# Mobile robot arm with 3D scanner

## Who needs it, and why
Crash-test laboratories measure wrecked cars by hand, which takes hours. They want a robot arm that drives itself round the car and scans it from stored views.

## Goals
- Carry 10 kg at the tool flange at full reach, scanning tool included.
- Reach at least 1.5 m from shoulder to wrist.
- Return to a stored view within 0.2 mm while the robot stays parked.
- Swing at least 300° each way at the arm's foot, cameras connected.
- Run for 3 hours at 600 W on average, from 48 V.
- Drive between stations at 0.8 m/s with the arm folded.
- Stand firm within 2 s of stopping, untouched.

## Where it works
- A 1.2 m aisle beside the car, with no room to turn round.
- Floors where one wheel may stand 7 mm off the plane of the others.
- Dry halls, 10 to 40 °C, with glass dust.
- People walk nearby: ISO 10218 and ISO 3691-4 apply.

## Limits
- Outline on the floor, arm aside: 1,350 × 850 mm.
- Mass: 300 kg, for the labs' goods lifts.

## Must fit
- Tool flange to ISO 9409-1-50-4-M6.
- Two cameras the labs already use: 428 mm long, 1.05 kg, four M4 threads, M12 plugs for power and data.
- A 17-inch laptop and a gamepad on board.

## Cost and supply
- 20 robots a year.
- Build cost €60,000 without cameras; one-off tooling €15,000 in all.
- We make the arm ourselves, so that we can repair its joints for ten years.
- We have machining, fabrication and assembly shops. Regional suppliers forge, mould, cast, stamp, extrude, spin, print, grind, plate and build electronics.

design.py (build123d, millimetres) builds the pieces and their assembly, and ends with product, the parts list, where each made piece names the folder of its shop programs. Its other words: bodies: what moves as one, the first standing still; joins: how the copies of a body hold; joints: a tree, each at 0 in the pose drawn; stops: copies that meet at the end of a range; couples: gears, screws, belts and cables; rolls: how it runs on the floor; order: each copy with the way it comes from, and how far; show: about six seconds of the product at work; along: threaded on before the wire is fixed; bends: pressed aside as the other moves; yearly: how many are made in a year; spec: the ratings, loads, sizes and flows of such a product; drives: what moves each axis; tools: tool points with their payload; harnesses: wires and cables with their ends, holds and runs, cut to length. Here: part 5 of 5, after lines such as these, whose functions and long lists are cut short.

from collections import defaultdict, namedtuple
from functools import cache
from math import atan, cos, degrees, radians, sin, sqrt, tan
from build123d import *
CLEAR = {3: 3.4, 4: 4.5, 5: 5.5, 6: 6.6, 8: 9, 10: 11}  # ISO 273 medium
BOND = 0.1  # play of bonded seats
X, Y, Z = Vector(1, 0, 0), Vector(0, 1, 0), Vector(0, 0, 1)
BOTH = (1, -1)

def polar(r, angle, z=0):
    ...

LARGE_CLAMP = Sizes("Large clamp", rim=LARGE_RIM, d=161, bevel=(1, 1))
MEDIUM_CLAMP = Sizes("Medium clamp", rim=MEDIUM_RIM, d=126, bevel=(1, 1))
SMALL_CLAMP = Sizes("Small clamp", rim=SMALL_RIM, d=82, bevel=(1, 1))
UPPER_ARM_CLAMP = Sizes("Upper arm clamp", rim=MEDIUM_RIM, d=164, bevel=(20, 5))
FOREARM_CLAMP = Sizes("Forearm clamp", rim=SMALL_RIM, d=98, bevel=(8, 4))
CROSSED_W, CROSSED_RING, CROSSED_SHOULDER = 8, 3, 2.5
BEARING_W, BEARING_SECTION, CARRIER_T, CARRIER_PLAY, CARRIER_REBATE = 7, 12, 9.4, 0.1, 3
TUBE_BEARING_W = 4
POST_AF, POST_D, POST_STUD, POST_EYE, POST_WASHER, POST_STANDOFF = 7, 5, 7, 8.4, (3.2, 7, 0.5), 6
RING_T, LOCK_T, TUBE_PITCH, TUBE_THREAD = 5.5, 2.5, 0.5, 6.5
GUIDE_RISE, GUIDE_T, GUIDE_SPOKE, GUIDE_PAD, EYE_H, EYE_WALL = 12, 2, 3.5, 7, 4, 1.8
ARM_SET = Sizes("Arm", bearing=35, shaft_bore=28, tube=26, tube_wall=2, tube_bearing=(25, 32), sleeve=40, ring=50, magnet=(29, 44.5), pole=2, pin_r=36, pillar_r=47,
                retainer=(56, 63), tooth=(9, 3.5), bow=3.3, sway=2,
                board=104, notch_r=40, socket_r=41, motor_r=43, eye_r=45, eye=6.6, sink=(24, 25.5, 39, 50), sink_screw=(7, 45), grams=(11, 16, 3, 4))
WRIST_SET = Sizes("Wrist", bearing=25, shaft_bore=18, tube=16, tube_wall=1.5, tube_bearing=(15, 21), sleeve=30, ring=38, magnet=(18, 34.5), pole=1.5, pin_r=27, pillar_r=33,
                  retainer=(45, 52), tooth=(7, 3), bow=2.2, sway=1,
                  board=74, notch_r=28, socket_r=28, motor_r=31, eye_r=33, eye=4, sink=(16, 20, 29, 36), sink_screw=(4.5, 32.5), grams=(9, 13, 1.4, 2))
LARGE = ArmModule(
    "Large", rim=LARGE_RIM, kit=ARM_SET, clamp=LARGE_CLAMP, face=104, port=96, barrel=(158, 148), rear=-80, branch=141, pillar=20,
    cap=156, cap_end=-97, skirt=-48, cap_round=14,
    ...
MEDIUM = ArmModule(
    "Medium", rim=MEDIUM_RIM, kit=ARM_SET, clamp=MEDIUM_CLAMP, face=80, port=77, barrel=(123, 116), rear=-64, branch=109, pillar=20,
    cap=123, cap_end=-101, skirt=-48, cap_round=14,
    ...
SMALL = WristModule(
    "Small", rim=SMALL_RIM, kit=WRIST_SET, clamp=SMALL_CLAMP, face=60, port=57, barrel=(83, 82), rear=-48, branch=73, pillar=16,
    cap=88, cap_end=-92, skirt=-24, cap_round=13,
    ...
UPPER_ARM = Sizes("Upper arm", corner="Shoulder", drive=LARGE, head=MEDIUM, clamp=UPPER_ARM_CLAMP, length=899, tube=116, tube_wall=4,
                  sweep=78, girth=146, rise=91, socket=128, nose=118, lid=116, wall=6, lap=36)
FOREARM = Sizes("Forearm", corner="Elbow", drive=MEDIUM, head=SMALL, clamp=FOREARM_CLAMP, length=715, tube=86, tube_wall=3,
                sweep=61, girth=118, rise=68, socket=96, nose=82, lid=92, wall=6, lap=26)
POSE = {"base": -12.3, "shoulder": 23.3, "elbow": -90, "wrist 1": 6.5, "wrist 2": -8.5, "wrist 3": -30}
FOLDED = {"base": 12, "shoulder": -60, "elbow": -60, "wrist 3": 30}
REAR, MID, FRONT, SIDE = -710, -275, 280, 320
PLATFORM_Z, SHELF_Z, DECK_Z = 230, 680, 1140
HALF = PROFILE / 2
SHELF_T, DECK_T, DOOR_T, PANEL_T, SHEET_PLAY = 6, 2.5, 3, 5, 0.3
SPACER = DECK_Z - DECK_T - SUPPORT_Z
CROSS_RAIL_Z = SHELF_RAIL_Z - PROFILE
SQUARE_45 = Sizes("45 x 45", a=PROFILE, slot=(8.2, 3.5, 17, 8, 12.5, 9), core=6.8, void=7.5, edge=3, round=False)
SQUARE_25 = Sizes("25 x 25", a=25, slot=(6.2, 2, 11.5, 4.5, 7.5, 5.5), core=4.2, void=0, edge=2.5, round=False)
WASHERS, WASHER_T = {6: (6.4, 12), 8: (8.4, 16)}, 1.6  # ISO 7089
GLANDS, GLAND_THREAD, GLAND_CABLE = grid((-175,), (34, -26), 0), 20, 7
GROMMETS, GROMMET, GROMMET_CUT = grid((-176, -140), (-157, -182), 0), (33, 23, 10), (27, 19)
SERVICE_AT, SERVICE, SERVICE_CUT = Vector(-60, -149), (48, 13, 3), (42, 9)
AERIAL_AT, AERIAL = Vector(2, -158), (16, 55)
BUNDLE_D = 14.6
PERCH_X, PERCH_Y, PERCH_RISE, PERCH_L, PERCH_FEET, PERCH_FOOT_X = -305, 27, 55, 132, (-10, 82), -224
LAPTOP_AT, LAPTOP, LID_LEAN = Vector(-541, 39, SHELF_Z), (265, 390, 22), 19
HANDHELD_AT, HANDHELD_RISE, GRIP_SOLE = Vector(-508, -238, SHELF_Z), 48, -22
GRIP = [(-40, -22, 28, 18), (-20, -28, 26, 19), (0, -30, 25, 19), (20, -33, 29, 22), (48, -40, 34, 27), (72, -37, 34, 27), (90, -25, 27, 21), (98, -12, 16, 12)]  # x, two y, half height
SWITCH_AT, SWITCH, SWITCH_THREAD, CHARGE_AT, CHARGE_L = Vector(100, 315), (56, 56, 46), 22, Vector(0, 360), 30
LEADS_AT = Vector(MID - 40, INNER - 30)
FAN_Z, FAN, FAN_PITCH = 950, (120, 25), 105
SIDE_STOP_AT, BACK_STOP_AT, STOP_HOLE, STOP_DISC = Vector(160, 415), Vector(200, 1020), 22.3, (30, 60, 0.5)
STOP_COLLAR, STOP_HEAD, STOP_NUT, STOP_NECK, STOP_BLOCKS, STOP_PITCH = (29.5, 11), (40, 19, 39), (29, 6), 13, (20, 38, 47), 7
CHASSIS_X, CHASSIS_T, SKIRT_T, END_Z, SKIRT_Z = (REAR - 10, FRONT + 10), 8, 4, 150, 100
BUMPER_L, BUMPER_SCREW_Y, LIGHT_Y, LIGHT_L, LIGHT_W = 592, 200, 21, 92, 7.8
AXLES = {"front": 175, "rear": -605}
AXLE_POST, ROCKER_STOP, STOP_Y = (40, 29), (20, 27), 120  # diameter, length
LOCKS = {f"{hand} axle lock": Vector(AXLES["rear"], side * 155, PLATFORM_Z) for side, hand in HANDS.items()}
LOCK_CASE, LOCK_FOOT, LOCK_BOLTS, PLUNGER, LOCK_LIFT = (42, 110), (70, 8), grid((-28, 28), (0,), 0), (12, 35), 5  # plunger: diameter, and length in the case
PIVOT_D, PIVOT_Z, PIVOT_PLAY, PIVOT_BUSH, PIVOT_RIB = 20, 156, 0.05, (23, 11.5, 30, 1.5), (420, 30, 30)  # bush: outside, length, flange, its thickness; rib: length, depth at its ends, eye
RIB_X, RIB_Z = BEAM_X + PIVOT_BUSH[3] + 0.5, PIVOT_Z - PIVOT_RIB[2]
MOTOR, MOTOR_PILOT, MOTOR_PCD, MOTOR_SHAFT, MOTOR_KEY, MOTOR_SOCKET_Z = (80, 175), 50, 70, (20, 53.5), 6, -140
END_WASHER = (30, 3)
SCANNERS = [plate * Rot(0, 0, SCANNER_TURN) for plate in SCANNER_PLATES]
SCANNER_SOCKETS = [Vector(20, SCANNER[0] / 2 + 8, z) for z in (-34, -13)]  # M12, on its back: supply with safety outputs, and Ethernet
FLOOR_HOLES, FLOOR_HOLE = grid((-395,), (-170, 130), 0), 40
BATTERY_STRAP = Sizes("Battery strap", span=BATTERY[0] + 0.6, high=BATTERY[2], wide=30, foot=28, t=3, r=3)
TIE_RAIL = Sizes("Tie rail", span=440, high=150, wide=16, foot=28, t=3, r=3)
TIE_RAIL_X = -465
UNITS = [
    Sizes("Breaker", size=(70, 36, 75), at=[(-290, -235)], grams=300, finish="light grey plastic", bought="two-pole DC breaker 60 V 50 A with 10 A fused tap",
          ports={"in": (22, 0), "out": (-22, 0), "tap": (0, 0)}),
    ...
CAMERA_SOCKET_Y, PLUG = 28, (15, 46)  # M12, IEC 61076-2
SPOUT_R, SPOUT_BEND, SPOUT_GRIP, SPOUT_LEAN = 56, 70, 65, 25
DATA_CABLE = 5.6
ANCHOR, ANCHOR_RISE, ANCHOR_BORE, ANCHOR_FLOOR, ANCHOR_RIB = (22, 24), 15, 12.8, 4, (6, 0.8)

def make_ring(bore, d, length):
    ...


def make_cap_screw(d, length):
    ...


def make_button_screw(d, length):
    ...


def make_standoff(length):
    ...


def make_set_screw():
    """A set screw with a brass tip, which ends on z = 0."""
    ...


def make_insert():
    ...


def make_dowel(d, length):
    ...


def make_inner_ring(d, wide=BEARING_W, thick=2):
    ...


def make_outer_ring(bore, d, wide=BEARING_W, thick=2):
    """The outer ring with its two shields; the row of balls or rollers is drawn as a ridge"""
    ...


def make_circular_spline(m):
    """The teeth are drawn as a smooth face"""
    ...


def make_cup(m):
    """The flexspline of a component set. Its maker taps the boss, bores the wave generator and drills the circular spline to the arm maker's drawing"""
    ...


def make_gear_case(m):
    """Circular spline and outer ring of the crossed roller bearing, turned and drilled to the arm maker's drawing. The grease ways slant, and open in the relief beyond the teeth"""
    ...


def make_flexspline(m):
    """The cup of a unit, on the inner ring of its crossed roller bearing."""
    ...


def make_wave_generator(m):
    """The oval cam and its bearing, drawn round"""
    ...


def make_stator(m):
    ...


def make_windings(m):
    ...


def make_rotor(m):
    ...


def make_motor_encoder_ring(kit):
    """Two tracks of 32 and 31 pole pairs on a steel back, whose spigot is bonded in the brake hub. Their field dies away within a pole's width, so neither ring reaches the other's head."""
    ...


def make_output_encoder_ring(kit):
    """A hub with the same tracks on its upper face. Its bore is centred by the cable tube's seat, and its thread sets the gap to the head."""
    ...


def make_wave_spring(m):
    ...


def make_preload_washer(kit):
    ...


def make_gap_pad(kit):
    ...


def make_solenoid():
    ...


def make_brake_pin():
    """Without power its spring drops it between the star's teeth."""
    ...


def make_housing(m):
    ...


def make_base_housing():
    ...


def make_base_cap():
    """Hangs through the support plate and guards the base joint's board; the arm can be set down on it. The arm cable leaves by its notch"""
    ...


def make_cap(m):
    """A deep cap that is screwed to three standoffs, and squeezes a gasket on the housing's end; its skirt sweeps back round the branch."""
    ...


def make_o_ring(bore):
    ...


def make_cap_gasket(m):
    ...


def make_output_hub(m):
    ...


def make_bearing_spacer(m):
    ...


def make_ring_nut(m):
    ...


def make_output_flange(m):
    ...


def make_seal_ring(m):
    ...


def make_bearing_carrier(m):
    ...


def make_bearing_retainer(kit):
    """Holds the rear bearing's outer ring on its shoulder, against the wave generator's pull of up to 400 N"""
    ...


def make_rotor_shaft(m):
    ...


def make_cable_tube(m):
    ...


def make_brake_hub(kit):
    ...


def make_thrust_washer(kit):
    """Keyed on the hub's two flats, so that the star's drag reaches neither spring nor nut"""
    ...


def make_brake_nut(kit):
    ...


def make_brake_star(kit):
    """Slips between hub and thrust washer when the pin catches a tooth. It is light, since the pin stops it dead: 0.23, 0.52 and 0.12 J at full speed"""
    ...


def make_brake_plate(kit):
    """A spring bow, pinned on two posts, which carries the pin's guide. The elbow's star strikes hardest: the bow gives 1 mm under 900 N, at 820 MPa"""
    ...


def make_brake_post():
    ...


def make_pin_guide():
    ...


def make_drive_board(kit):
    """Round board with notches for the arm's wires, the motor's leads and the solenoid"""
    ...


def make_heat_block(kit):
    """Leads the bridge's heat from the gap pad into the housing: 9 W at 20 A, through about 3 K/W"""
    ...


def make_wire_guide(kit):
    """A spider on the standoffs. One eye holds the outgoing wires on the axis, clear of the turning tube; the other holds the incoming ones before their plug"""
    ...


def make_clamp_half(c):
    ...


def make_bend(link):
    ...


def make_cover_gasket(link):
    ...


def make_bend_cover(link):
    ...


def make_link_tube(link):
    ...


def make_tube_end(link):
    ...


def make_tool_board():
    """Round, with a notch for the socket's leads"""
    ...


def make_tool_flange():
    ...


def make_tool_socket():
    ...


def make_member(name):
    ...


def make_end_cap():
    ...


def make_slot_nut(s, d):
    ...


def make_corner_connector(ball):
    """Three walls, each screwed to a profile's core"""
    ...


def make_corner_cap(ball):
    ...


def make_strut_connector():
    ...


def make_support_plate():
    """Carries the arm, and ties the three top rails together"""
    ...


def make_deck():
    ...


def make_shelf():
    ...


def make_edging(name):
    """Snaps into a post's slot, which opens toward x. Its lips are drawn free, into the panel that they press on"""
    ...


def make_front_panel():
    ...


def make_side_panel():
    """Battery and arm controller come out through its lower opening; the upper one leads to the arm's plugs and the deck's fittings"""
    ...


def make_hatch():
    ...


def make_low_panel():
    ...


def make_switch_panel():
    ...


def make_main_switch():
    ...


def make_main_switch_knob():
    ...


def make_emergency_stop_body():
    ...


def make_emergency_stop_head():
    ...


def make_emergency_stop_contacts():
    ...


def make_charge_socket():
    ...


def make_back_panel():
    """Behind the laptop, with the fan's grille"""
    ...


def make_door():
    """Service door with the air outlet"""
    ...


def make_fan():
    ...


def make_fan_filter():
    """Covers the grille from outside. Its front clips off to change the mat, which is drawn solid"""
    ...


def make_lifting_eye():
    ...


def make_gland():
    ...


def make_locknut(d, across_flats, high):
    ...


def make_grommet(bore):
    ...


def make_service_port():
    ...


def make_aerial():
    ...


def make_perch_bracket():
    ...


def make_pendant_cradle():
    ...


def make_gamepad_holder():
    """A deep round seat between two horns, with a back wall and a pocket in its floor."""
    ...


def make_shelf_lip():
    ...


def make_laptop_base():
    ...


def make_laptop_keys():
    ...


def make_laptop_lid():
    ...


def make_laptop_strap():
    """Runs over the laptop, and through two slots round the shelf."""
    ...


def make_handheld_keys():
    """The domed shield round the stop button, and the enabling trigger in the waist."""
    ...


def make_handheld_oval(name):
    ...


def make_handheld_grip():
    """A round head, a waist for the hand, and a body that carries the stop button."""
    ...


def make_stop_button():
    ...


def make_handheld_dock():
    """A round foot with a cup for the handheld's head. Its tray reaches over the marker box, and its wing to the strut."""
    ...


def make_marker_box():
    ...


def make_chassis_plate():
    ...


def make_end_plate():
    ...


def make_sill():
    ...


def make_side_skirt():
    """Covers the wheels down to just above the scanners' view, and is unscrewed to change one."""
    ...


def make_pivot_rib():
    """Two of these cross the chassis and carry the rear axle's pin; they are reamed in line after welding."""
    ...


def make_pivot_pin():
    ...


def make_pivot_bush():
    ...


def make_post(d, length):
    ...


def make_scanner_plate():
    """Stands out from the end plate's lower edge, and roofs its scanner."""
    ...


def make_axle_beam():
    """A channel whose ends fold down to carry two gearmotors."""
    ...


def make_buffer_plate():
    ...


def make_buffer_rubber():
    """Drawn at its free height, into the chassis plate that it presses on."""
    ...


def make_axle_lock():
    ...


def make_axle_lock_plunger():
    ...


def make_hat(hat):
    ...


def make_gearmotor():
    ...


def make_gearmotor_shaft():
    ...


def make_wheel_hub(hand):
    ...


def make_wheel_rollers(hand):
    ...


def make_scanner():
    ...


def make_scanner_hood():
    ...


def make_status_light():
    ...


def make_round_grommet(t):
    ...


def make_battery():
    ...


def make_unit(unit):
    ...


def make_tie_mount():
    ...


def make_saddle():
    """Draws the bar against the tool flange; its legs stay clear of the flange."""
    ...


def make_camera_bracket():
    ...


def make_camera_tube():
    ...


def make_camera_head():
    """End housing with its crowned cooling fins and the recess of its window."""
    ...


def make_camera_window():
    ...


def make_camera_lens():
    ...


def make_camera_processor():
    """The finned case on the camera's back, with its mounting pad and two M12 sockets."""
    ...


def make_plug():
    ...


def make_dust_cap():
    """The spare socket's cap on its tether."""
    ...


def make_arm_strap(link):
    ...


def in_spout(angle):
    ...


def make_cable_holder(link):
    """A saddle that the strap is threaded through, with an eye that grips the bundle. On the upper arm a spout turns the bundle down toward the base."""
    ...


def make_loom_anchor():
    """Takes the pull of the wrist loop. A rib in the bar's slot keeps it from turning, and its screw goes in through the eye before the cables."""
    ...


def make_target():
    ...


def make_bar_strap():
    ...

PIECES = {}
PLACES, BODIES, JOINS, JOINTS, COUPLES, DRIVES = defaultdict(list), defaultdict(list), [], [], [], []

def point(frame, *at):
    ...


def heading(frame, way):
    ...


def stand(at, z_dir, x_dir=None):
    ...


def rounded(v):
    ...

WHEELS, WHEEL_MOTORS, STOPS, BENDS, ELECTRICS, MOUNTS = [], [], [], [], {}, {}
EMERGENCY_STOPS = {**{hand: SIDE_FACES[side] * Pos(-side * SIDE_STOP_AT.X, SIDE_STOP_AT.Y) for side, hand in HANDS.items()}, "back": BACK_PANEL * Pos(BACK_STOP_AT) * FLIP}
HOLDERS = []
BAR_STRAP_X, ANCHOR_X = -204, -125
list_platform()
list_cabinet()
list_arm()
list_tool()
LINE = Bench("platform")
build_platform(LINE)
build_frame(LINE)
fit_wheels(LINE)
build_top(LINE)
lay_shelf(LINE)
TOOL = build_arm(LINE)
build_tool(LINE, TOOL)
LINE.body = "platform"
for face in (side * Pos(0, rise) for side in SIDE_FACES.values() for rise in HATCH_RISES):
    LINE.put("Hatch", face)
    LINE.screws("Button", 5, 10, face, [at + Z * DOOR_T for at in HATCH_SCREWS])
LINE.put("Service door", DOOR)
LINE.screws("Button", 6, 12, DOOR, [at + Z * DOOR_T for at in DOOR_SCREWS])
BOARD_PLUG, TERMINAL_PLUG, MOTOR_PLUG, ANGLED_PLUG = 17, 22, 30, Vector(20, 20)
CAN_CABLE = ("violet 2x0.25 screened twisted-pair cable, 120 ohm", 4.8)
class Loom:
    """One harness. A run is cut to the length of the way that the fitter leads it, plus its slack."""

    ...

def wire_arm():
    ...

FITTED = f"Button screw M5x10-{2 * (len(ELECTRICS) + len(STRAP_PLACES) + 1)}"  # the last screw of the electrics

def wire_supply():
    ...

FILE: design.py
def wire_drives():
    loom, hole = Loom("Wheel drives", FITTED), FLOOR_HOLES[1] + Z * PLATFORM_Z
    fuses, can = loom.port("fuses", "Fuse block-1", "drives", "Mega-Fit 2x4"), loom.port("can", "Safety controller-1", "can out", "pluggable 3.81 3")
    safety = loom.port("safety", "Safety controller-1", "drives", "pluggable 3.81 4")
    fork, rear, front = loom.hold("fork", hole + Z * 45, Z), loom.mount("drives", 15), loom.mount("front drives", 12)
    loom.run("fuses", fuses + (-12, -5, 35), fork + (15, 8, 55), "fork", cover="braid")
    loom.run("can", can + (15, 15, 40), fork + (-20, -20, 60), "fork")
    loom.run("safety", safety + (15, 20, 35), fork + (-25, -15, 65), "fork", cover="tape")
    loom.run("fork", hole - Z * 10, hole + (25, 0, -52), hole + (70, 0, -38), "drives", "front drives", cover="braid", slack=6)
    tee = loom.hold("tee", (front.X + 90, 0, END_Z), Y)
    loom.run("front drives", front + (45, 2, -10), tee + (-8, 38, 14), "tee", cover="braid", slack=4)
    for k, (case, frame, *_) in enumerate(WHEEL_MOTORS):
        key, out = f"m{k + 1}", heading(frame, X)
        plug = loom.end(key, case, "M23 12", point(frame, MOTOR[0] / 2 + 10, 0, MOTOR_SOCKET_Z), out, fitted_in_place=True, keyed="length")
        way = [tee + (8, plug.Y / 2, -10), plug + out * 45 + Z * 4] if k < 2 else [rear + (45, -10, -40), plug + out * 220 + (0, 20, 20), plug + out * 60]
        loom.run("tee" if k < 2 else "drives", *way, key, cover="braid")
        loom.pair("+48V", "fuses", key, "AWG14 silicone", 10, 2 * k + 1)
    for start, end in (("can", "m4"), ("m4", "m3"), ("m3", "m1"), ("m1", "m2")):
        loom.can(start, 1 if start == "can" else 9, end, 3)
        for pin, (net, colour, amps) in enumerate((("+24V", "orange", 0.8), ("GND", "blue", 0.8), ("STOP1", "white", 0.1), ("STOP2", "grey", 0.1)), 5):
            loom.wire(net, f"safety.{pin - 4}" if start == "can" else f"{start}.{pin}", f"{end}.{pin}", f"AWG22 {colour}", amps)


RAIL_Z = PLATFORM_Z + TIE_RAIL.high + TIE_RAIL.t
RISER_X = MID + HALF + PANEL_T / 2

def wire_controls():
    """The trunk lies on the tie rail, and sends a branch down to each socket."""
    loom, ties = Loom("Controls", FITTED), {f"t{k + 1}": y for k, y in enumerate((-150, -30, 110))}
    for key, y in ties.items():
        loom.hold(key, (TIE_RAIL_X, y, RAIL_Z + 6), Y, tie="Tie rail-1")
    loom.run(*ties, slack=1)
    sockets = [("24V", "Converter-1", "out", 6, "t1"), ("safety", "Safety controller-1", "supply", 2, "t2"), ("computer", "Platform computer-1", "supply", 2, "t2"),
               ("switch", "Network switch-1", "supply", 2, "t3"), ("coils", "Safety controller-1", "coils", 8, "t1"), ("k1", "Contactor-1", "coil", 4, "t1"), ("k2", "Contactor-2", "coil", 4, "t1")]
    for key, copy, name, pins, tie in sockets:
        plug = loom.port(key, copy, name, f"pluggable 3.81 {pins}")
        side = 1 if plug.Y > ties[tie] else -1
        loom.run(tie, loom.spots[tie] + ((plug.X - TIE_RAIL_X) / 8, 28 * side, 8), plug + ((TIE_RAIL_X - plug.X) / 12, 0, 40), key, cover="tape")
    for k, (load, amps) in enumerate((("safety", 3.4), ("computer", 2), ("switch", 0.3))):
        loom.pair("+24V", "24V", load, "0.75 mm2", amps, 2 * k + 1)
    for k, coil in enumerate(("k1", "k2")):
        loom.pair(f"COIL{k + 1}", "coils", coil, "0.5 mm2", 0.25, 4 * k + 1)
        for pin, net in ((3, "TEST"), (4, "MIRROR")):
            loom.wire(f"{net}{k + 1}", f"coils.{4 * k + pin}", f"{coil}.{pin}", "0.5 mm2 white")
    patches = [("Computer LAN", "Cat6", 5.5, "RJ45", ("Network switch-1", "2"), ("Platform computer-1", "lan"), 375),
               ("Safety LAN", "Cat6", 5.5, "RJ45", ("Network switch-1", "8"), ("Safety controller-1", "lan"), 415),
               ("Computer CAN", *CAN_CABLE, "pluggable 3.81 3", ("Platform computer-1", "can"), ("Safety controller-1", "can in"), 385),
               ("Arm LAN", "Cat6", 5.5, "RJ45", ("Network switch-1", "1"), ("Arm controller-1", "lan"), 530),
               ("Arm stop", "8x0.25 cable", 6, "pluggable 3.81 8", ("Safety controller-1", "arm"), ("Arm controller-1", "stop"), 500),
               ("Arm logic supply", "2x0.75 cable", 5.6, "pluggable 3.81 2", ("Converter-1", "arm"), ("Arm controller-1", "logic"), 560)]
    for name, kind, d, by, first, second, top in patches:
        loom = Loom(name, FITTED)
        start, end = loom.port("from", *first, by), loom.port("to", *second, by)
        loom.run("from", *[(*tuple(start + (end - start) * t)[:2], z) for t, z in ((0.08, top - 25), (0.5, top), (0.92, top - 25))], "to")
        loom.cable(kind, d, "from", "to", 1.5 if "supply" in name else 0.1)


def wire_locks():
    loom = Loom("Axle locks", FITTED)
    plug = loom.port("safety", "Safety controller-1", "locks", "pluggable 3.81 8")
    for k, (name, at) in enumerate(LOCKS.items(), 1):
        lead = loom.end(name, f"Axle lock-{k}", "lead", at + Z * LOCK_CASE[1], Z)
        loom.run("safety", *[plug + (lead - plug) * t + Z * rise for t, rise in ((0.1, 50), (0.5, 70), (0.9, 40))], name)
        loom.cable("4x0.25 cable", 4.6, "safety", name, 0.5)


def wire_stops():
    """On each of the two channels the three buttons' contacts lie in series."""
    loom = Loom("Emergency stops", "Emergency stop contacts-3")
    plug, (lower, upper) = loom.port("safety", "Safety controller-1", "buttons", "pluggable 3.81 4"), (loom.mount(f"stop riser {k}", 6) for k in (1, 2))
    fork = loom.hold("fork", (MID + 75, lower.Y, CROSS_RAIL_Z), Z)
    loom.run("safety", plug + (10, 10, 110), (MID - 60, 90, 540), fork - (30, 8, 52), "fork", fork + (-20, 0, 60), "stop riser 1", "stop riser 2", slack=2, cover="sleeve")
    for k, (name, face) in enumerate(EMERGENCY_STOPS.items(), 1):
        inward = heading(face, -Z)
        end = loom.end(name, f"Emergency stop contacts-{k}", "ferrule", point(face, 0, 0, -STOP_BLOCKS[2]), inward, row=rounded(Z), pitch=STOP_PITCH)
        if name == "back":
            loom.run("stop riser 2", upper + (20, 10, 50), end + (35, -10, -50), end + inward * 25, name, cover="sleeve")
        else:
            first, second = (loom.mount(f"{name} {n}", 6) for n in (1, 2))
            loom.run("fork", fork + (3, 0, 30) - inward * 25, first - X * 45 + inward * 30, f"{name} 1", f"{name} 2", second + X * 40 + inward * 25, end + inward * 35 - X * 25, name, slack=1, cover="sleeve")
    chain = ["safety", *EMERGENCY_STOPS]
    for channel, colour in enumerate(("white", "brown")):
        for k, (start, end) in enumerate(zip(chain, chain[1:] + chain[:1]), 1):
            loom.wire(f"ESTOP{channel + 1}_{k}", f"{start}.{2 * channel + 2}", f"{end}.{2 * channel + 1}", f"0.5 mm2 {colour}")


def wire_scanners():
    loom, hole = Loom("Scanners and light", "Cap screw M5x55-4"), FLOOR_HOLES[0] + Z * PLATFORM_Z
    nose, front, middle, tail = (loom.mount(key, 11) for key in ("nose", "front", "middle", "tail"))
    above, below = hole + Z * 40, hole - Z * 25
    loom.hold("floor", hole + (0, (FLOOR_HOLE - 21) / 2, -3), Z, by="tape", on="Floor grommet-1")
    for key, copy, name, by in (("a", "Safety controller-1", "front", "pluggable 3.81 6"), ("b", "Safety controller-1", "rear", "pluggable 3.81 6"),
                                ("c", "Platform computer-1", "light", "pluggable 3.81 2"), ("lan 1", "Network switch-1", "6", "RJ45"), ("lan 2", "Network switch-1", "7", "RJ45")):
        plug = loom.port(key, copy, name, by, fitted_in_place=True)
        loom.run(key, plug + (15, -5, 70), (TIE_RAIL_X, (plug.Y + hole.Y) / 2, RAIL_Z + 45), above + (-5, 12, 90), "floor")
    forks = []
    for k, place in enumerate(SCANNERS, 1):
        forks.append(loom.hold(f"fork {k}", point(place, 115, 125, -15), heading(place, X + Y).normalized()))
        for key, by, socket in zip((f"scanner {k}", f"scans {k}"), ("M12 8", "M12 4"), SCANNER_SOCKETS):
            loom.end(key, f"Safety scanner-{k}", by, point(place, socket), heading(place, Y), exit=rounded(heading(place, X)))
            loom.spots[key] = point(place, socket + ANGLED_PLUG)
            loom.run(f"fork {k}", point(place, socket + ANGLED_PLUG + (30, 10, 0)), key, slack=10)
    light = loom.end("light", "Status light-1", "spring", (CHASSIS_X[1] + HALF, LIGHT_Y, PLATFORM_Z - SQUARE_45.slot[4]), -Z, fitted_in_place=True)
    loom.hold("pin", (AXLES["rear"], 0, PIVOT_Z - PIVOT_D / 2 - 5), X, tie="Pivot pin-1")
    ribs = [Vector(AXLES["rear"] + side * RIB_X, 0, RIB_Z - 8) for side in BOTH]
    loom.run("floor", below + (25, 8, -45), below + (75, 0, -30), "middle", "front", nose + (-140, 0, 50), nose + (-45, 0, 52), nose + (-6, 0, 30), "nose", slack=3)
    loom.run("nose", nose + (10, -6, -32), forks[0] + (-12, 35, -10), "fork 1")
    loom.run("nose", nose + (4, 6, -30), nose + (28, 50, -52), light + (-5, -10, -78), light - Z * 35, "light", cover="sleeve")
    loom.run("floor", below + (-6, 12, -22), ribs[0] + (85, -60, 22), ribs[0], "pin", ribs[1], tail + (4, -65, -30), "tail")
    loom.run("tail", "fork 2", slack=4)
    for key, k in (("a", 1), ("b", 2)):
        loom.cable("6x0.25 cable", 5.4, key, f"scanner {k}", 0.2)
        loom.cable("Cat6", 5.5, f"lan {k}", f"scans {k}")
    loom.cable("2x0.25 cable", 3.8, "c", "light")


def wire_deck():
    loom = Loom("Deck and shelf", "Stop button-1")
    lower, upper = (loom.mount(f"riser {k}", 11) for k in (1, 2))
    fork = loom.hold("fork", (MID - 60, -90, 520), X)
    loom.run("fork", (MID + 30, -100, 535), (MID + 68, -100, 605), "riser 1", "riser 2", slack=2, cover="ties")
    for key, copy, name, by in (("usb", "Platform computer-1", "usb", "USB-A"), ("wlan", "Platform computer-1", "aerial", "SMA"),
                                ("stop", "Safety controller-1", "stop", "pluggable 3.81 6"), ("fan supply", "Converter-1", "fan", "pluggable 3.81 2")):
        plug = loom.port(key, copy, name, by)
        loom.run(key, plug + (12, 0, 80), fork - X * 80, "fork")
    port = loom.end("port", "Service port-1", "lead", SERVICE_AT + Z * (DECK_Z - DECK_T - 3), -Z)
    aerial = loom.end("aerial", "Aerial-1", "SMA", AERIAL_AT + Z * (DECK_Z - 12), -Z)
    fan = loom.end("fan", "Fan-1", "lead", (RISER_X + FAN[1] / 2, -FAN[0] / 2, FAN_Z), -Y)
    grip = loom.end("handheld", "Handheld grip-1", "screw", HANDHELD_AT + (GRIP[-1][0], 0, HANDHELD_RISE), X, fitted_in_place=True)
    gland = loom.hold("gland", GLANDS[1] + Z * (DECK_Z + 22), Z, by="Cable gland-2")
    for key, last in (("port", port - Z * 80), ("aerial", aerial - Z * 70), ("fan", fan + (0, -25, -8)), ("gland", gland - Z * 100)):
        loom.run("riser 2", upper + Z * 45, last, key)
    loom.run("gland", gland + (-4, -8, 40), gland + (-25, -45, 50), (-270, -155, 1170), (-320, -205, 1000), grip + (70, 5, 50), "handheld")
    for kind, d, start, end in (("USB cable", 4.5, "usb", "port"), ("coax", 2.8, "wlan", "aerial"), ("6x0.25 cable", 6.8, "stop", "handheld"), ("2x0.25 cable", 3.8, "fan supply", "fan")):
        loom.cable(kind, d, start, end)

    loom = Loom("Laptop leads", "Stop button-1")
    hole = LEADS_AT + Z * SHELF_Z
    above, below = loom.hold("above", hole + Z * 10, Z), loom.hold("below", hole - Z * 90, Z)
    loom.run("above", "below", cover="tape")
    for key, x, by, copy, name, other, kind, d, amps in (("power", 60, "barrel", "Converter-1", "laptop", "pluggable 3.81 2", "2x0.75 cable", 5.6, 5),
                                                        ("lan", 100, "RJ45", "Network switch-1", "3", "RJ45", "Cat6", 5.5, 0.1)):
        side, plug = loom.end(key, "Laptop base-1", by, LAPTOP_AT + (x, LAPTOP[1] / 2, 13), Y), loom.port(f"{key} source", copy, name, other)
        loom.run(key, side + (20, 32, 8), side + (70, 30, 40), above + (-25, 3, 45), "above")
        loom.run("below", below + (-25, -10, -50), plug + (20, 10, 150), f"{key} source")
        loom.cable(kind, d, key, f"{key} source", amps)

    loom = Loom("Pendant cable", "Stop button-1")
    plug, gland = loom.port("controller", "Arm controller-1", "pendant", "M12 8", fitted_in_place=True), loom.hold("gland", GLANDS[0] + Z * (DECK_Z + 22), Z, by="Cable gland-1")
    centre, r = Vector(PERCH_X + 60, PERCH_Y, DECK_Z + PERCH_RISE + HALF + 4), 46
    loom.hold("coil", centre - X * r, Y, tie="Perch-1")
    loom.hold("coil end", centre - X * (r + 8), Y, tie="Perch-1")
    loom.end("pendant", "Perch-1", "open", centre + polar(r + 8, 235), polar(1, 145))
    loom.run("controller", plug + Z * 120, gland - Z * 120, "gland", slack=20)
    loom.run("gland", gland + (-7, 5, 19), *[centre + polar(r, angle, z) for angle, z in ((55, -25), (120, -4))], "coil",
             *[centre + polar(r + 4, angle, -24 * sin(radians(angle / 2 - 90)) ** 3) for angle in range(225, 540, 45)], "coil end", centre + polar(r + 8, 205), "pendant")
    loom.cable("grey 8x0.25 cable", 6.8, "controller", "pendant")


# The base loop stands out past the deck's edge, to give a whole turn each way
BASE_LOOP = [(-155, -120, 1210), (-122, -20, 1220), (-135, 70, 1205), (-185, 170, 1195), (-230, 285, 1245), (-150, 372, 1335), (-30, 305, 1440), (-19, 139, 1500)]
# The slack of the elbow loop hangs under the upper arm, and that of the wrist loop under the bar
ELBOW_LOOP = [(150, 79, 1495), (277, 81, 1475), (358, 76, 1660), (255, 50, 1850), (182, 124, 2025), (235, 210, 2195), (335, 200, 2295), (418, 76, 2268), (475, -13, 2180)]
WRIST_BOW = [(920, -128, 1985), (995, -132, 1995), (1052, -85, 1975)]
WRIST_LOOP = [(-55, -62, -22), (-54, 40, -30), (0, 290, -120), (10, 520, -165), (-45, 575, -155), (-120, 515, -135), (-85, 190, -50), (-80, 52, 9)]  # from the tool flange
# Each data cable has an in-line coupler just short of its camera.
COUPLERS = (TOOL * stand((-258, 7, -24.5), (-1, 0.2, -0.4)), TOOL * stand((276, -12, -58), (1, -0.3, -0.15)))


def wire_cameras():
    """Strapped to the outside of the arm. Three loops hold the slack for a whole turn of the base and wrist 3 each way, and for the other joints until their links meet."""
    loom = Loom("Cameras")
    lower, upper = (loom.mount(f"camera riser {k}", BUNDLE_D) for k in (1, 2))
    fork, deck = loom.hold("fork", (MID - 70, -180, 500), X), loom.hold("deck", GROMMETS[0] + Z * (DECK_Z + 3), Z, by="Bundle grommet-1")
    for key, copy, name, by in (("24V", "Converter-1", "cameras", "pluggable 3.81 4"), ("lan 1", "Network switch-1", "4", "RJ45"), ("lan 2", "Network switch-1", "5", "RJ45")):
        loom.run(key, loom.port(key, copy, name, by, fitted_in_place=True) + (10, 0, 110), fork - X * 80, "fork")
    spout, midway = (PLACES["Upper arm cable holder"][0] * in_spout(angle) for angle in (SPOUT_GRIP, SPOUT_GRIP / 2))
    for k, (holder, place) in enumerate(HOLDERS, 1):
        loom.hold(f"holder {k}", place.position, heading(place, Z), by=holder)
    loom.hold("spout", spout.position, heading(spout, Z), by=HOLDERS[0][0])
    loom.hold("bar", point(PLACES["Loom anchor"][0], 0, 0, ANCHOR_RISE), heading(TOOL, X), by="Loom anchor-1")
    loom.hold("strap", point(TOOL, BAR_STRAP_X, 0, -10), heading(TOOL, X), tie="Bar strap-1")
    loom.run("fork", (MID + 30, -190, 520), (MID + 72, -190, 605), "camera riser 1", "camera riser 2", upper + Z * 70, deck - Z * 80, "deck", slack=2, cover="ties")
    loom.run("deck", *BASE_LOOP, "spout", midway.position, "holder 1", *ELBOW_LOOP, "holder 2", (690, -50, 2070), "holder 3", cover="spiral")
    loom.run("holder 3", *WRIST_BOW, *[point(TOOL, at) for at in WRIST_LOOP], "bar")
    loom.run("bar", *[point(TOOL, at) for at in ((-160, 38, 11), (-170, 60, -25), (-160, 25, -40), (-178, 3, -18))], "strap")
    ways = [("strap", [(-255, -10, -30), (-305, -25, -62)], [], (-318, 24, -50)),
            ("bar", [(-175, 48, 10), (-165, 125, -8), (-60, 170, -28), (130, 190, -55), (250, 145, -73), (328, 66, -68)],
             [(-170, 44, 11), (-155, 105, -5), (-50, 115, -22), (60, 90, -32), (170, 35, -42)], (335, -25, -50))]
    for k, (coupler, (hold, power, data, bow)) in enumerate(zip(COUPLERS, ways), 1):
        lead = Loom(f"Camera {k} data lead")
        for harness, mate, piece, side in ((loom, lead, "Power plug", -1), (lead, loom, "Data plug", 1)):
            place = PLACES[piece][k - 1]
            harness.end(f"camera {k}", f"Camera processor-{k}", "M12 8", point(place, 0, 0, PLUG[1]), heading(place, Z), drawn=f"{piece}-{k}", fitted_in_place=True)
            harness.inline(f"coupler {k}", mate, "RJ45", coupler.position, heading(coupler, Z * side), "tool")
        loom.run(hold, *[point(TOOL, at) for at in power], f"camera {k}")
        loom.run(hold, *[point(TOOL, at) for at in data], f"coupler {k}")
        lead.run(f"coupler {k}", point(TOOL, bow), f"camera {k}")
        loom.cable("dark grey 2x0.5 robot cable", 5, "24V", f"camera {k}", 1)
        loom.cable("blue Cat6 robot cable", DATA_CABLE, f"lan {k}", f"coupler {k}")
        lead.cable("blue Cat6 robot cable", DATA_CABLE, f"coupler {k}", f"camera {k}")


HARNESSES = []
for wire in (wire_supply, wire_drives, wire_controls, wire_locks, wire_stops, wire_scanners, wire_deck, wire_arm, wire_cameras):
    wire()


def copies(piece, shape):
    return [place * shape for place in PLACES[piece]]


if __name__ == "__main__":
    assembly = Compound(children=[
        *copies("Chassis plate", make_chassis_plate()),  # Chassis plate
        *copies("End plate", make_end_plate()),  # End plate
        *copies("Sill", make_sill()),  # Sill
        *copies("Pivot rib", make_pivot_rib()),  # Pivot rib
        *copies("Side skirt", make_side_skirt()),  # Side skirt
        *copies("Button screw M5x12", make_button_screw(5, 12)),  # Button screw M5x12
        *copies("Scanner plate", make_scanner_plate()),  # Scanner plate
        *copies("Axle beam", make_axle_beam()),  # Axle beam
        *copies("Axle post", make_post(*AXLE_POST)),  # Axle post
        *copies("Rocker stop", make_post(*ROCKER_STOP)),  # Rocker stop
        *copies("Pivot bush", make_pivot_bush()),  # Pivot bush
        *copies("Pivot pin", make_pivot_pin()),  # Pivot pin
        *copies("Axle lock", make_axle_lock()),  # Axle lock
        *copies("Axle lock plunger", make_axle_lock_plunger()),  # Axle lock plunger
        *copies("Buffer plate", make_buffer_plate()),  # Buffer plate
        *copies("Buffer rubber", make_buffer_rubber()),  # Buffer rubber
        *copies("Washer M8", make_ring(*WASHERS[8], WASHER_T)),  # Washer M8
        *copies("Button screw M8x16", make_button_screw(8, 16)),  # Button screw M8x16
        *copies("Gearmotor", make_gearmotor()),  # Gearmotor
        *copies("Gearmotor shaft", make_gearmotor_shaft()),  # Gearmotor shaft
        *copies("Cap screw M6x20", make_cap_screw(6, 20)),  # Cap screw M6x20
        *copies("Left wheel hub", make_wheel_hub(1)),  # Left wheel hub
        *copies("Left wheel rollers", make_wheel_rollers(1)),  # Left wheel rollers
        *copies("End washer", make_ring(CLEAR[6], *END_WASHER)),  # End washer
        *copies("Cap screw M6x16", make_cap_screw(6, 16)),  # Cap screw M6x16
        *copies("Right wheel hub", make_wheel_hub(-1)),  # Right wheel hub
        *copies("Right wheel rollers", make_wheel_rollers(-1)),  # Right wheel rollers
        *copies("Bumper", make_member("Bumper")),  # Bumper
        *copies("Button screw M8x40", make_button_screw(8, 40)),  # Button screw M8x40
        *copies("End cap", make_end_cap()),  # End cap
        *copies("Status light", make_status_light()),  # Status light
        *copies("Floor grommet", make_round_grommet(CHASSIS_T)),  # Floor grommet
        *copies("Tie mount", make_tie_mount()),  # Tie mount
        *copies("Battery", make_battery()),  # Battery
        *copies("Battery strap", make_hat(BATTERY_STRAP)),  # Battery strap
        *copies("Button screw M5x10", make_button_screw(5, 10)),  # Button screw M5x10
        *copies("Tie rail", make_hat(TIE_RAIL)),  # Tie rail
        *copies("Breaker", make_unit(UNITS[0])),  # Breaker
        *copies("Contactor", make_unit(UNITS[1])),  # Contactor
        *copies("Inrush limiter", make_unit(UNITS[2])),  # Inrush limiter
        *copies("Fuse block", make_unit(UNITS[3])),  # Fuse block
        *copies("Converter", make_unit(UNITS[4])),  # Converter
        *copies("Safety controller", make_unit(UNITS[5])),  # Safety controller
        *copies("Platform computer", make_unit(UNITS[6])),  # Platform computer
        *copies("Network switch", make_unit(UNITS[7])),  # Network switch
        *copies("Arm controller", make_unit(UNITS[8])),  # Arm controller
        *copies("Front post", make_member("Front post")),  # Front post
        *copies("Middle post", make_member("Middle post")),  # Middle post
        *copies("Slot nut M6", make_slot_nut(SQUARE_45, 6)),  # Slot nut M6
        *copies("Low panel", make_low_panel()),  # Low panel
        *copies("Rear post", make_member("Rear post")),  # Rear post
        *copies("Switch panel", make_switch_panel()),  # Switch panel
        *copies("Button screw M8x20", make_button_screw(8, 20)),  # Button screw M8x20
        *copies("Main switch", make_main_switch()),  # Main switch
        *copies("Main switch knob", make_main_switch_knob()),  # Main switch knob
        *copies("Charge socket", make_charge_socket()),  # Charge socket
        *copies("Gland nut", make_locknut(GLAND_THREAD, 27, 6)),  # Gland nut
        *copies("Safety scanner", make_scanner()),  # Safety scanner
        *copies("Scanner hood", make_scanner_hood()),  # Scanner hood
        *copies("Cap screw M5x55", make_cap_screw(5, 55)),  # Cap screw M5x55
        *copies("Cross rail", make_member("Cross rail")),  # Cross rail
        *copies("Button screw M8x50", make_button_screw(8, 50)),  # Button screw M8x50
        *copies("Shelf rail", make_member("Shelf rail")),  # Shelf rail
        *copies("Side panel", make_side_panel()),  # Side panel
        *copies("Insert", make_insert()),  # Insert
        *copies("Tall edging", make_edging("Tall edging")),  # Tall edging
        *copies("Low edging", make_edging("Low edging")),  # Low edging
        *copies("Back edging", make_edging("Back edging")),  # Back edging
        *copies("Emergency stop disc", make_ring(*STOP_DISC)),  # Emergency stop disc
        *copies("Emergency stop body", make_emergency_stop_body()),  # Emergency stop body
        *copies("Emergency stop head", make_emergency_stop_head()),  # Emergency stop head
        *copies("Emergency stop nut", make_ring(SWITCH_THREAD, *STOP_NUT)),  # Emergency stop nut
        *copies("Emergency stop contacts", make_emergency_stop_contacts()),  # Emergency stop contacts
        *copies("Front panel", make_front_panel()),  # Front panel
        *copies("Back panel", make_back_panel()),  # Back panel
        *copies("Fan", make_fan()),  # Fan
        *copies("Fan filter", make_fan_filter()),  # Fan filter
        *copies("Button screw M5x20", make_button_screw(5, 20)),  # Button screw M5x20
        *copies("Shelf", make_shelf()),  # Shelf
        *copies("Button screw M6x16", make_button_screw(6, 16)),  # Button screw M6x16
        *copies("Shelf grommet", make_round_grommet(SHELF_T)),  # Shelf grommet
        *copies("Shelf lip", make_shelf_lip()),  # Shelf lip
        *copies("Strut", make_member("Strut")),  # Strut
        *copies("Strut connector", make_strut_connector()),  # Strut connector
        *copies("Button screw M6x12", make_button_screw(6, 12)),  # Button screw M6x12
        *copies("Support plate", make_support_plate()),  # Support plate
        *copies("Front rail", make_member("Front rail")),  # Front rail
        *copies("Side rail", make_member("Side rail")),  # Side rail
        *copies("Ball corner connector", make_corner_connector(True)),  # Ball corner connector
        *copies("Rear corner connector", make_corner_connector(False)),  # Rear corner connector
        *copies("Ball corner cap", make_corner_cap(True)),  # Ball corner cap
        *copies("Rear corner cap", make_corner_cap(False)),  # Rear corner cap
        *copies("Deck spacer", make_ring(CLEAR[6], 16, SPACER)),  # Deck spacer
        *copies("Eye spacer", make_ring(CLEAR[10], 30, SPACER)),  # Eye spacer
        *copies("Deck", make_deck()),  # Deck
        *copies("Cable gland", make_gland()),  # Cable gland
        *copies("Aerial", make_aerial()),  # Aerial
        *copies("Aerial nut", make_locknut(6, 10, 5.2)),  # Aerial nut
        *copies("Service port", make_service_port()),  # Service port
        *copies("Bundle grommet", make_grommet(True)),  # Bundle grommet
        *copies("Blind grommet", make_grommet(False)),  # Blind grommet
        *copies("Lifting eye", make_lifting_eye()),  # Lifting eye
        *copies("Perch bracket", make_perch_bracket()),  # Perch bracket
        *copies("Holder rail", make_member("Holder rail")),  # Holder rail
        *copies("Gamepad holder", make_gamepad_holder()),  # Gamepad holder
        *copies("Cap screw M6x80", make_cap_screw(6, 80)),  # Cap screw M6x80
        *copies("Button screw M6x30", make_button_screw(6, 30)),  # Button screw M6x30
        *copies("Washer M6", make_ring(*WASHERS[6], WASHER_T)),  # Washer M6
        *copies("Perch", make_member("Perch")),  # Perch
        *copies("Pendant cradle", make_pendant_cradle()),  # Pendant cradle
        *copies("Handheld dock", make_handheld_dock()),  # Handheld dock
        *copies("Laptop base", make_laptop_base()),  # Laptop base
        *copies("Laptop keys", make_laptop_keys()),  # Laptop keys
        *copies("Laptop lid", make_laptop_lid()),  # Laptop lid
        *copies("Laptop strap", make_laptop_strap()),  # Laptop strap
        *copies("Handheld grip", make_handheld_grip()),  # Handheld grip
        *copies("Handheld keys", make_handheld_keys()),  # Handheld keys
        *copies("Handheld lamp", make_handheld_oval("lamp")),  # Handheld lamp
        *copies("Handheld key", make_handheld_oval("key")),  # Handheld key
        *copies("Stop button", make_stop_button()),  # Stop button
        *copies("Marker box", make_marker_box()),  # Marker box
        *copies("Dowel 8x20", make_dowel(8, 20)),  # Dowel 8x20
        *copies("Base housing", make_base_housing()),  # Base housing
        *copies("Arm bearing outer ring", make_outer_ring(ARM_SET.bearing, ARM_SET.bearing + BEARING_SECTION)),  # Arm bearing outer ring
        *copies("Arm bearing inner ring", make_inner_ring(ARM_SET.bearing)),  # Arm bearing inner ring
        *copies("Arm preload washer", make_preload_washer(ARM_SET)),  # Arm preload washer
        *copies("Arm tube bearing outer ring", make_outer_ring(*ARM_SET.tube_bearing, TUBE_BEARING_W, 1)),  # Arm tube bearing outer ring
        *copies("Arm tube bearing inner ring", make_inner_ring(ARM_SET.tube_bearing[0], TUBE_BEARING_W, 1)),  # Arm tube bearing inner ring
        *copies("Large stator", make_stator(LARGE)),  # Large stator
        *copies("Large windings", make_windings(LARGE)),  # Large windings
        *copies("Large rotor shaft", make_rotor_shaft(LARGE)),  # Large rotor shaft
        *copies("Large rotor", make_rotor(LARGE)),  # Large rotor
        *copies("Large bearing carrier", make_bearing_carrier(LARGE)),  # Large bearing carrier
        *copies("O-ring 112x2", make_o_ring(112)),  # O-ring 112x2
        *copies("Large circular spline", make_circular_spline(LARGE)),  # Large circular spline
        *copies("Large flexspline", make_cup(LARGE)),  # Large flexspline
        *copies("Large output hub", make_output_hub(LARGE)),  # Large output hub
        *copies("Large output bearing outer ring", make_outer_ring(LARGE.crossed, LARGE.crossed_d, CROSSED_W, CROSSED_RING)),  # Large output bearing outer ring
        *copies("Large output bearing inner ring", make_inner_ring(LARGE.crossed, CROSSED_W, CROSSED_RING)),  # Large output bearing inner ring
        *copies("Large bearing spacer", make_bearing_spacer(LARGE)),  # Large bearing spacer
        *copies("Large ring nut", make_ring_nut(LARGE)),  # Large ring nut
        *copies("Cap screw M4x25", make_cap_screw(4, 25)),  # Cap screw M4x25
        *copies("Cap screw M10x16", make_cap_screw(10, 16)),  # Cap screw M10x16
        *copies("Cap screw M5x16", make_cap_screw(5, 16)),  # Cap screw M5x16
        *copies("Large wave generator", make_wave_generator(LARGE)),  # Large wave generator
        *copies("Cap screw M5x20", make_cap_screw(5, 20)),  # Cap screw M5x20
        *copies("Large seal ring", make_seal_ring(LARGE)),  # Large seal ring
        *copies("O-ring 146x2", make_o_ring(146)),  # O-ring 146x2
        *copies("Large output flange", make_output_flange(LARGE)),  # Large output flange
        *copies("O-ring 130x2", make_o_ring(130)),  # O-ring 130x2
        *copies("Large cable tube", make_cable_tube(LARGE)),  # Large cable tube
        *copies("Dowel 6x12", make_dowel(6, 12)),  # Dowel 6x12
        *copies("Arm brake hub", make_brake_hub(ARM_SET)),  # Arm brake hub
        *copies("Arm brake star", make_brake_star(ARM_SET)),  # Arm brake star
        *copies("Arm thrust washer", make_thrust_washer(ARM_SET)),  # Arm thrust washer
        *copies("Arm bearing retainer", make_bearing_retainer(ARM_SET)),  # Arm bearing retainer
        *copies("Large wave spring", make_wave_spring(LARGE)),  # Large wave spring
        *copies("Arm brake nut", make_brake_nut(ARM_SET)),  # Arm brake nut
        *copies("Arm motor encoder ring", make_motor_encoder_ring(ARM_SET)),  # Arm motor encoder ring
        *copies("Brake set screw", make_set_screw()),  # Brake set screw
        *copies("Brake post", make_brake_post()),  # Brake post
        *copies("Pin guide", make_pin_guide()),  # Pin guide
        *copies("Washer M3", make_ring(*POST_WASHER)),  # Washer M3
        *copies("Arm brake plate", make_brake_plate(ARM_SET)),  # Arm brake plate
        *copies("Brake solenoid", make_solenoid()),  # Brake solenoid
        *copies("Brake pin", make_brake_pin()),  # Brake pin
        *copies("Standoff M3x6", make_standoff(6)),  # Standoff M3x6
        *copies("Arm drive board", make_drive_board(ARM_SET)),  # Arm drive board
        *copies("Button screw M3x6", make_button_screw(3, 6)),  # Button screw M3x6
        *copies("Arm output encoder ring", make_output_encoder_ring(ARM_SET)),  # Arm output encoder ring
        *copies("Arm encoder nut", make_locknut(ARM_SET.tube_bearing[0], ARM_SET.tube_bearing[0] + 3, LOCK_T)),  # Arm encoder nut
        *copies("Arm heat block", make_heat_block(ARM_SET)),  # Arm heat block
        *copies("Arm gap pad", make_gap_pad(ARM_SET)),  # Arm gap pad
        *copies("Arm wire guide", make_wire_guide(ARM_SET)),  # Arm wire guide
        *copies("Cap screw M8x35", make_cap_screw(8, 35)),  # Cap screw M8x35
        *copies("Large housing", make_housing(LARGE)),  # Large housing
        *copies("Standoff M3x12", make_standoff(12)),  # Standoff M3x12
        *copies("Standoff M3x20", make_standoff(20)),  # Standoff M3x20
        *copies("Button screw M3x16", make_button_screw(3, 16)),  # Button screw M3x16
        *copies("Large clamp half", make_clamp_half(LARGE_CLAMP)),  # Large clamp half
        *copies("Shoulder bend", make_bend(UPPER_ARM)),  # Shoulder bend
        *copies("Upper arm tube", make_link_tube(UPPER_ARM)),  # Upper arm tube

        *copies("Upper arm tube end", make_tube_end(UPPER_ARM)),  # Upper arm tube end
        *copies("Dowel 5x12", make_dowel(5, 12)),  # Dowel 5x12
        *copies("Medium housing", make_housing(MEDIUM)),  # Medium housing
        *copies("Medium stator", make_stator(MEDIUM)),  # Medium stator
        *copies("Medium windings", make_windings(MEDIUM)),  # Medium windings
        *copies("Medium rotor shaft", make_rotor_shaft(MEDIUM)),  # Medium rotor shaft
        *copies("Medium rotor", make_rotor(MEDIUM)),  # Medium rotor
        *copies("Medium bearing carrier", make_bearing_carrier(MEDIUM)),  # Medium bearing carrier
        *copies("O-ring 84x2", make_o_ring(84)),  # O-ring 84x2
        *copies("Medium circular spline", make_circular_spline(MEDIUM)),  # Medium circular spline
        *copies("Medium flexspline", make_cup(MEDIUM)),  # Medium flexspline
        *copies("Medium output hub", make_output_hub(MEDIUM)),  # Medium output hub
        *copies("Medium output bearing outer ring", make_outer_ring(MEDIUM.crossed, MEDIUM.crossed_d, CROSSED_W, CROSSED_RING)),  # Medium output bearing outer ring
        *copies("Medium output bearing inner ring", make_inner_ring(MEDIUM.crossed, CROSSED_W, CROSSED_RING)),  # Medium output bearing inner ring
        *copies("Medium bearing spacer", make_bearing_spacer(MEDIUM)),  # Medium bearing spacer
        *copies("Medium ring nut", make_ring_nut(MEDIUM)),  # Medium ring nut
        *copies("Cap screw M5x25", make_cap_screw(5, 25)),  # Cap screw M5x25
        *copies("Cap screw M8x16", make_cap_screw(8, 16)),  # Cap screw M8x16
        *copies("Medium wave generator", make_wave_generator(MEDIUM)),  # Medium wave generator
        *copies("Cap screw M4x16", make_cap_screw(4, 16)),  # Cap screw M4x16
        *copies("Medium seal ring", make_seal_ring(MEDIUM)),  # Medium seal ring
        *copies("O-ring 116x2", make_o_ring(116)),  # O-ring 116x2
        *copies("Medium output flange", make_output_flange(MEDIUM)),  # Medium output flange
        *copies("O-ring 99x2", make_o_ring(99)),  # O-ring 99x2
        *copies("Medium cable tube", make_cable_tube(MEDIUM)),  # Medium cable tube
        *copies("Eye bush", make_ring(WRIST_SET.eye, ARM_SET.eye - BOND, EYE_H)),  # Eye bush
        *copies("Medium wave spring", make_wave_spring(MEDIUM)),  # Medium wave spring
        *copies("Upper arm clamp half", make_clamp_half(UPPER_ARM_CLAMP)),  # Upper arm clamp half
        *copies("Elbow bend", make_bend(FOREARM)),  # Elbow bend
        *copies("Forearm tube", make_link_tube(FOREARM)),  # Forearm tube
        *copies("Forearm tube end", make_tube_end(FOREARM)),  # Forearm tube end
        *copies("Dowel 4x12", make_dowel(4, 12)),  # Dowel 4x12
        *copies("Medium clamp half", make_clamp_half(MEDIUM_CLAMP)),  # Medium clamp half
        *copies("Small housing", make_housing(SMALL)),  # Small housing
        *copies("Wrist bearing outer ring", make_outer_ring(WRIST_SET.bearing, WRIST_SET.bearing + BEARING_SECTION)),  # Wrist bearing outer ring
        *copies("Wrist bearing inner ring", make_inner_ring(WRIST_SET.bearing)),  # Wrist bearing inner ring
        *copies("Wrist preload washer", make_preload_washer(WRIST_SET)),  # Wrist preload washer
        *copies("Wrist tube bearing outer ring", make_outer_ring(*WRIST_SET.tube_bearing, TUBE_BEARING_W, 1)),  # Wrist tube bearing outer ring
        *copies("Wrist tube bearing inner ring", make_inner_ring(WRIST_SET.tube_bearing[0], TUBE_BEARING_W, 1)),  # Wrist tube bearing inner ring
        *copies("Small stator", make_stator(SMALL)),  # Small stator
        *copies("Small windings", make_windings(SMALL)),  # Small windings
        *copies("Small rotor shaft", make_rotor_shaft(SMALL)),  # Small rotor shaft
        *copies("Small rotor", make_rotor(SMALL)),  # Small rotor
        *copies("Small bearing carrier", make_bearing_carrier(SMALL)),  # Small bearing carrier
        *copies("O-ring 56x2", make_o_ring(56)),  # O-ring 56x2
        *copies("Small gear case", make_gear_case(SMALL)),  # Small gear case
        *copies("Small flexspline", make_flexspline(SMALL)),  # Small flexspline
        *copies("Small wave generator", make_wave_generator(SMALL)),  # Small wave generator
        *copies("Cap screw M3x12", make_cap_screw(3, 12)),  # Cap screw M3x12
        *copies("Small seal ring", make_seal_ring(SMALL)),  # Small seal ring
        *copies("O-ring 74x2", make_o_ring(74)),  # O-ring 74x2
        *copies("Small output flange", make_output_flange(SMALL)),  # Small output flange
        *copies("O-ring 60x2", make_o_ring(60)),  # O-ring 60x2
        *copies("Small cable tube", make_cable_tube(SMALL)),  # Small cable tube
        *copies("Wrist brake hub", make_brake_hub(WRIST_SET)),  # Wrist brake hub
        *copies("Wrist brake star", make_brake_star(WRIST_SET)),  # Wrist brake star
        *copies("Wrist thrust washer", make_thrust_washer(WRIST_SET)),  # Wrist thrust washer
        *copies("Wrist bearing retainer", make_bearing_retainer(WRIST_SET)),  # Wrist bearing retainer
        *copies("Small wave spring", make_wave_spring(SMALL)),  # Small wave spring
        *copies("Wrist brake nut", make_brake_nut(WRIST_SET)),  # Wrist brake nut
        *copies("Wrist motor encoder ring", make_motor_encoder_ring(WRIST_SET)),  # Wrist motor encoder ring
        *copies("Wrist brake plate", make_brake_plate(WRIST_SET)),  # Wrist brake plate
        *copies("Wrist drive board", make_drive_board(WRIST_SET)),  # Wrist drive board
        *copies("Standoff M3x16", make_standoff(16)),  # Standoff M3x16
        *copies("Wrist output encoder ring", make_output_encoder_ring(WRIST_SET)),  # Wrist output encoder ring
        *copies("Wrist encoder nut", make_locknut(WRIST_SET.tube_bearing[0], WRIST_SET.tube_bearing[0] + 3, LOCK_T)),  # Wrist encoder nut
        *copies("Wrist heat block", make_heat_block(WRIST_SET)),  # Wrist heat block
        *copies("Wrist gap pad", make_gap_pad(WRIST_SET)),  # Wrist gap pad
        *copies("Wrist wire guide", make_wire_guide(WRIST_SET)),  # Wrist wire guide
        *copies("Forearm clamp half", make_clamp_half(FOREARM_CLAMP)),  # Forearm clamp half
        *copies("Small clamp half", make_clamp_half(SMALL_CLAMP)),  # Small clamp half
        *copies("Tool flange", make_tool_flange()),  # Tool flange
        *copies("Tool socket", make_tool_socket()),  # Tool socket
        *copies("Tool board", make_tool_board()),  # Tool board
        *copies("Base cap", make_base_cap()),  # Base cap
        *copies("Large cap gasket", make_cap_gasket(LARGE)),  # Large cap gasket
        *copies("Large cap", make_cap(LARGE)),  # Large cap
        *copies("Button screw M3x8", make_button_screw(3, 8)),  # Button screw M3x8
        *copies("Medium cap gasket", make_cap_gasket(MEDIUM)),  # Medium cap gasket
        *copies("Medium cap", make_cap(MEDIUM)),  # Medium cap
        *copies("Shoulder cover gasket", make_cover_gasket(UPPER_ARM)),  # Shoulder cover gasket
        *copies("Shoulder cover", make_bend_cover(UPPER_ARM)),  # Shoulder cover
        *copies("Small cap gasket", make_cap_gasket(SMALL)),  # Small cap gasket
        *copies("Small cap", make_cap(SMALL)),  # Small cap
        *copies("Elbow cover gasket", make_cover_gasket(FOREARM)),  # Elbow cover gasket
        *copies("Elbow cover", make_bend_cover(FOREARM)),  # Elbow cover
        *copies("Camera bar", make_member("Camera bar")),  # Camera bar
        *copies("Slot nut M4", make_slot_nut(SQUARE_25, 4)),  # Slot nut M4
        *copies("Loom anchor", make_loom_anchor()),  # Loom anchor
        *copies("Cap screw M4x10", make_cap_screw(4, 10)),  # Cap screw M4x10
        *copies("Saddle", make_saddle()),  # Saddle
        *copies("Cap screw M6x45", make_cap_screw(6, 45)),  # Cap screw M6x45
        *copies("Camera bracket", make_camera_bracket()),  # Camera bracket
        *copies("Cap screw M4x12", make_cap_screw(4, 12)),  # Cap screw M4x12
        *copies("Camera processor", make_camera_processor()),  # Camera processor
        *copies("Camera tube", make_camera_tube()),  # Camera tube
        *copies("Camera lens", make_camera_lens()),  # Camera lens
        *copies("Camera head", make_camera_head()),  # Camera head
        *copies("Camera window", make_camera_window()),  # Camera window
        *copies("Camera dust cap", make_dust_cap()),  # Camera dust cap
        *copies("Power plug", make_plug()),  # Power plug
        *copies("Data plug", make_plug()),  # Data plug
        *copies("Target", make_target()),  # Target
        *copies("Bar strap", make_bar_strap()),  # Bar strap
        *copies("Upper arm cable holder", make_cable_holder(UPPER_ARM)),  # Upper arm cable holder
        *copies("Upper arm strap", make_arm_strap(UPPER_ARM)),  # Upper arm strap
        *copies("Forearm cable holder", make_cable_holder(FOREARM)),  # Forearm cable holder
        *copies("Forearm strap", make_arm_strap(FOREARM)),  # Forearm strap
        *copies("Hatch", make_hatch()),  # Hatch
        *copies("Service door", make_door()),  # Service door
    ])

product = {
    "name": "Mobile 3D scanning robot",
    "yearly": 20,
    "pieces": PIECES,
    "bodies": dict(BODIES),
    "joins": JOINS,
    "joints": JOINTS,
    "stops": STOPS,
    "bends": BENDS,
    "couples": COUPLES,
    "drives": DRIVES,  # rated is the gear's figure for its life at 2000 rpm, and peak its limit for starts and stops
    "rolls": {"along": [1, 0, 0], "wheels": WHEELS},  # so it also drives sideways and turns on the spot
    "tools": [{"on": "Tool flange-1", "at": TOOL.position, "payload_kg": 6.7}],  # the arm's 10 kg, less the 3.3 kg of bar and cameras that are drawn
    "harnesses": HARNESSES,
    "order": LINE.steps,
    "show": [
        {"move": {**FOLDED, **dict.fromkeys(LOCKS, LOCK_LIFT)}, "seconds": 1},
        {"move": {"roll": 300}, "seconds": 1},
        {"move": dict.fromkeys(LOCKS, 0), "seconds": 0.5},
        {"move": {"base": 70, "shoulder": 55, "elbow": 15, "wrist 1": 30, "wrist 2": -10, "wrist 3": 90}, "seconds": 1.5},
        {"move": {"base": -25, "shoulder": -10, "elbow": 25, "wrist 1": 20, "wrist 2": 15, "wrist 3": -60}, "seconds": 2},
        {"move": dict.fromkeys(POSE, 0), "seconds": 1},
    ],
    # The mass is an estimate: 45 kg of arm, 3.3 kg of tool and about 195 kg of platform, cabinet and battery.
    "spec": {"grams": 245000, "volts": 48, "watts": 600, "run_hours": 3, "mates": [["Tool flange-1", "PCD 50"]]},
}
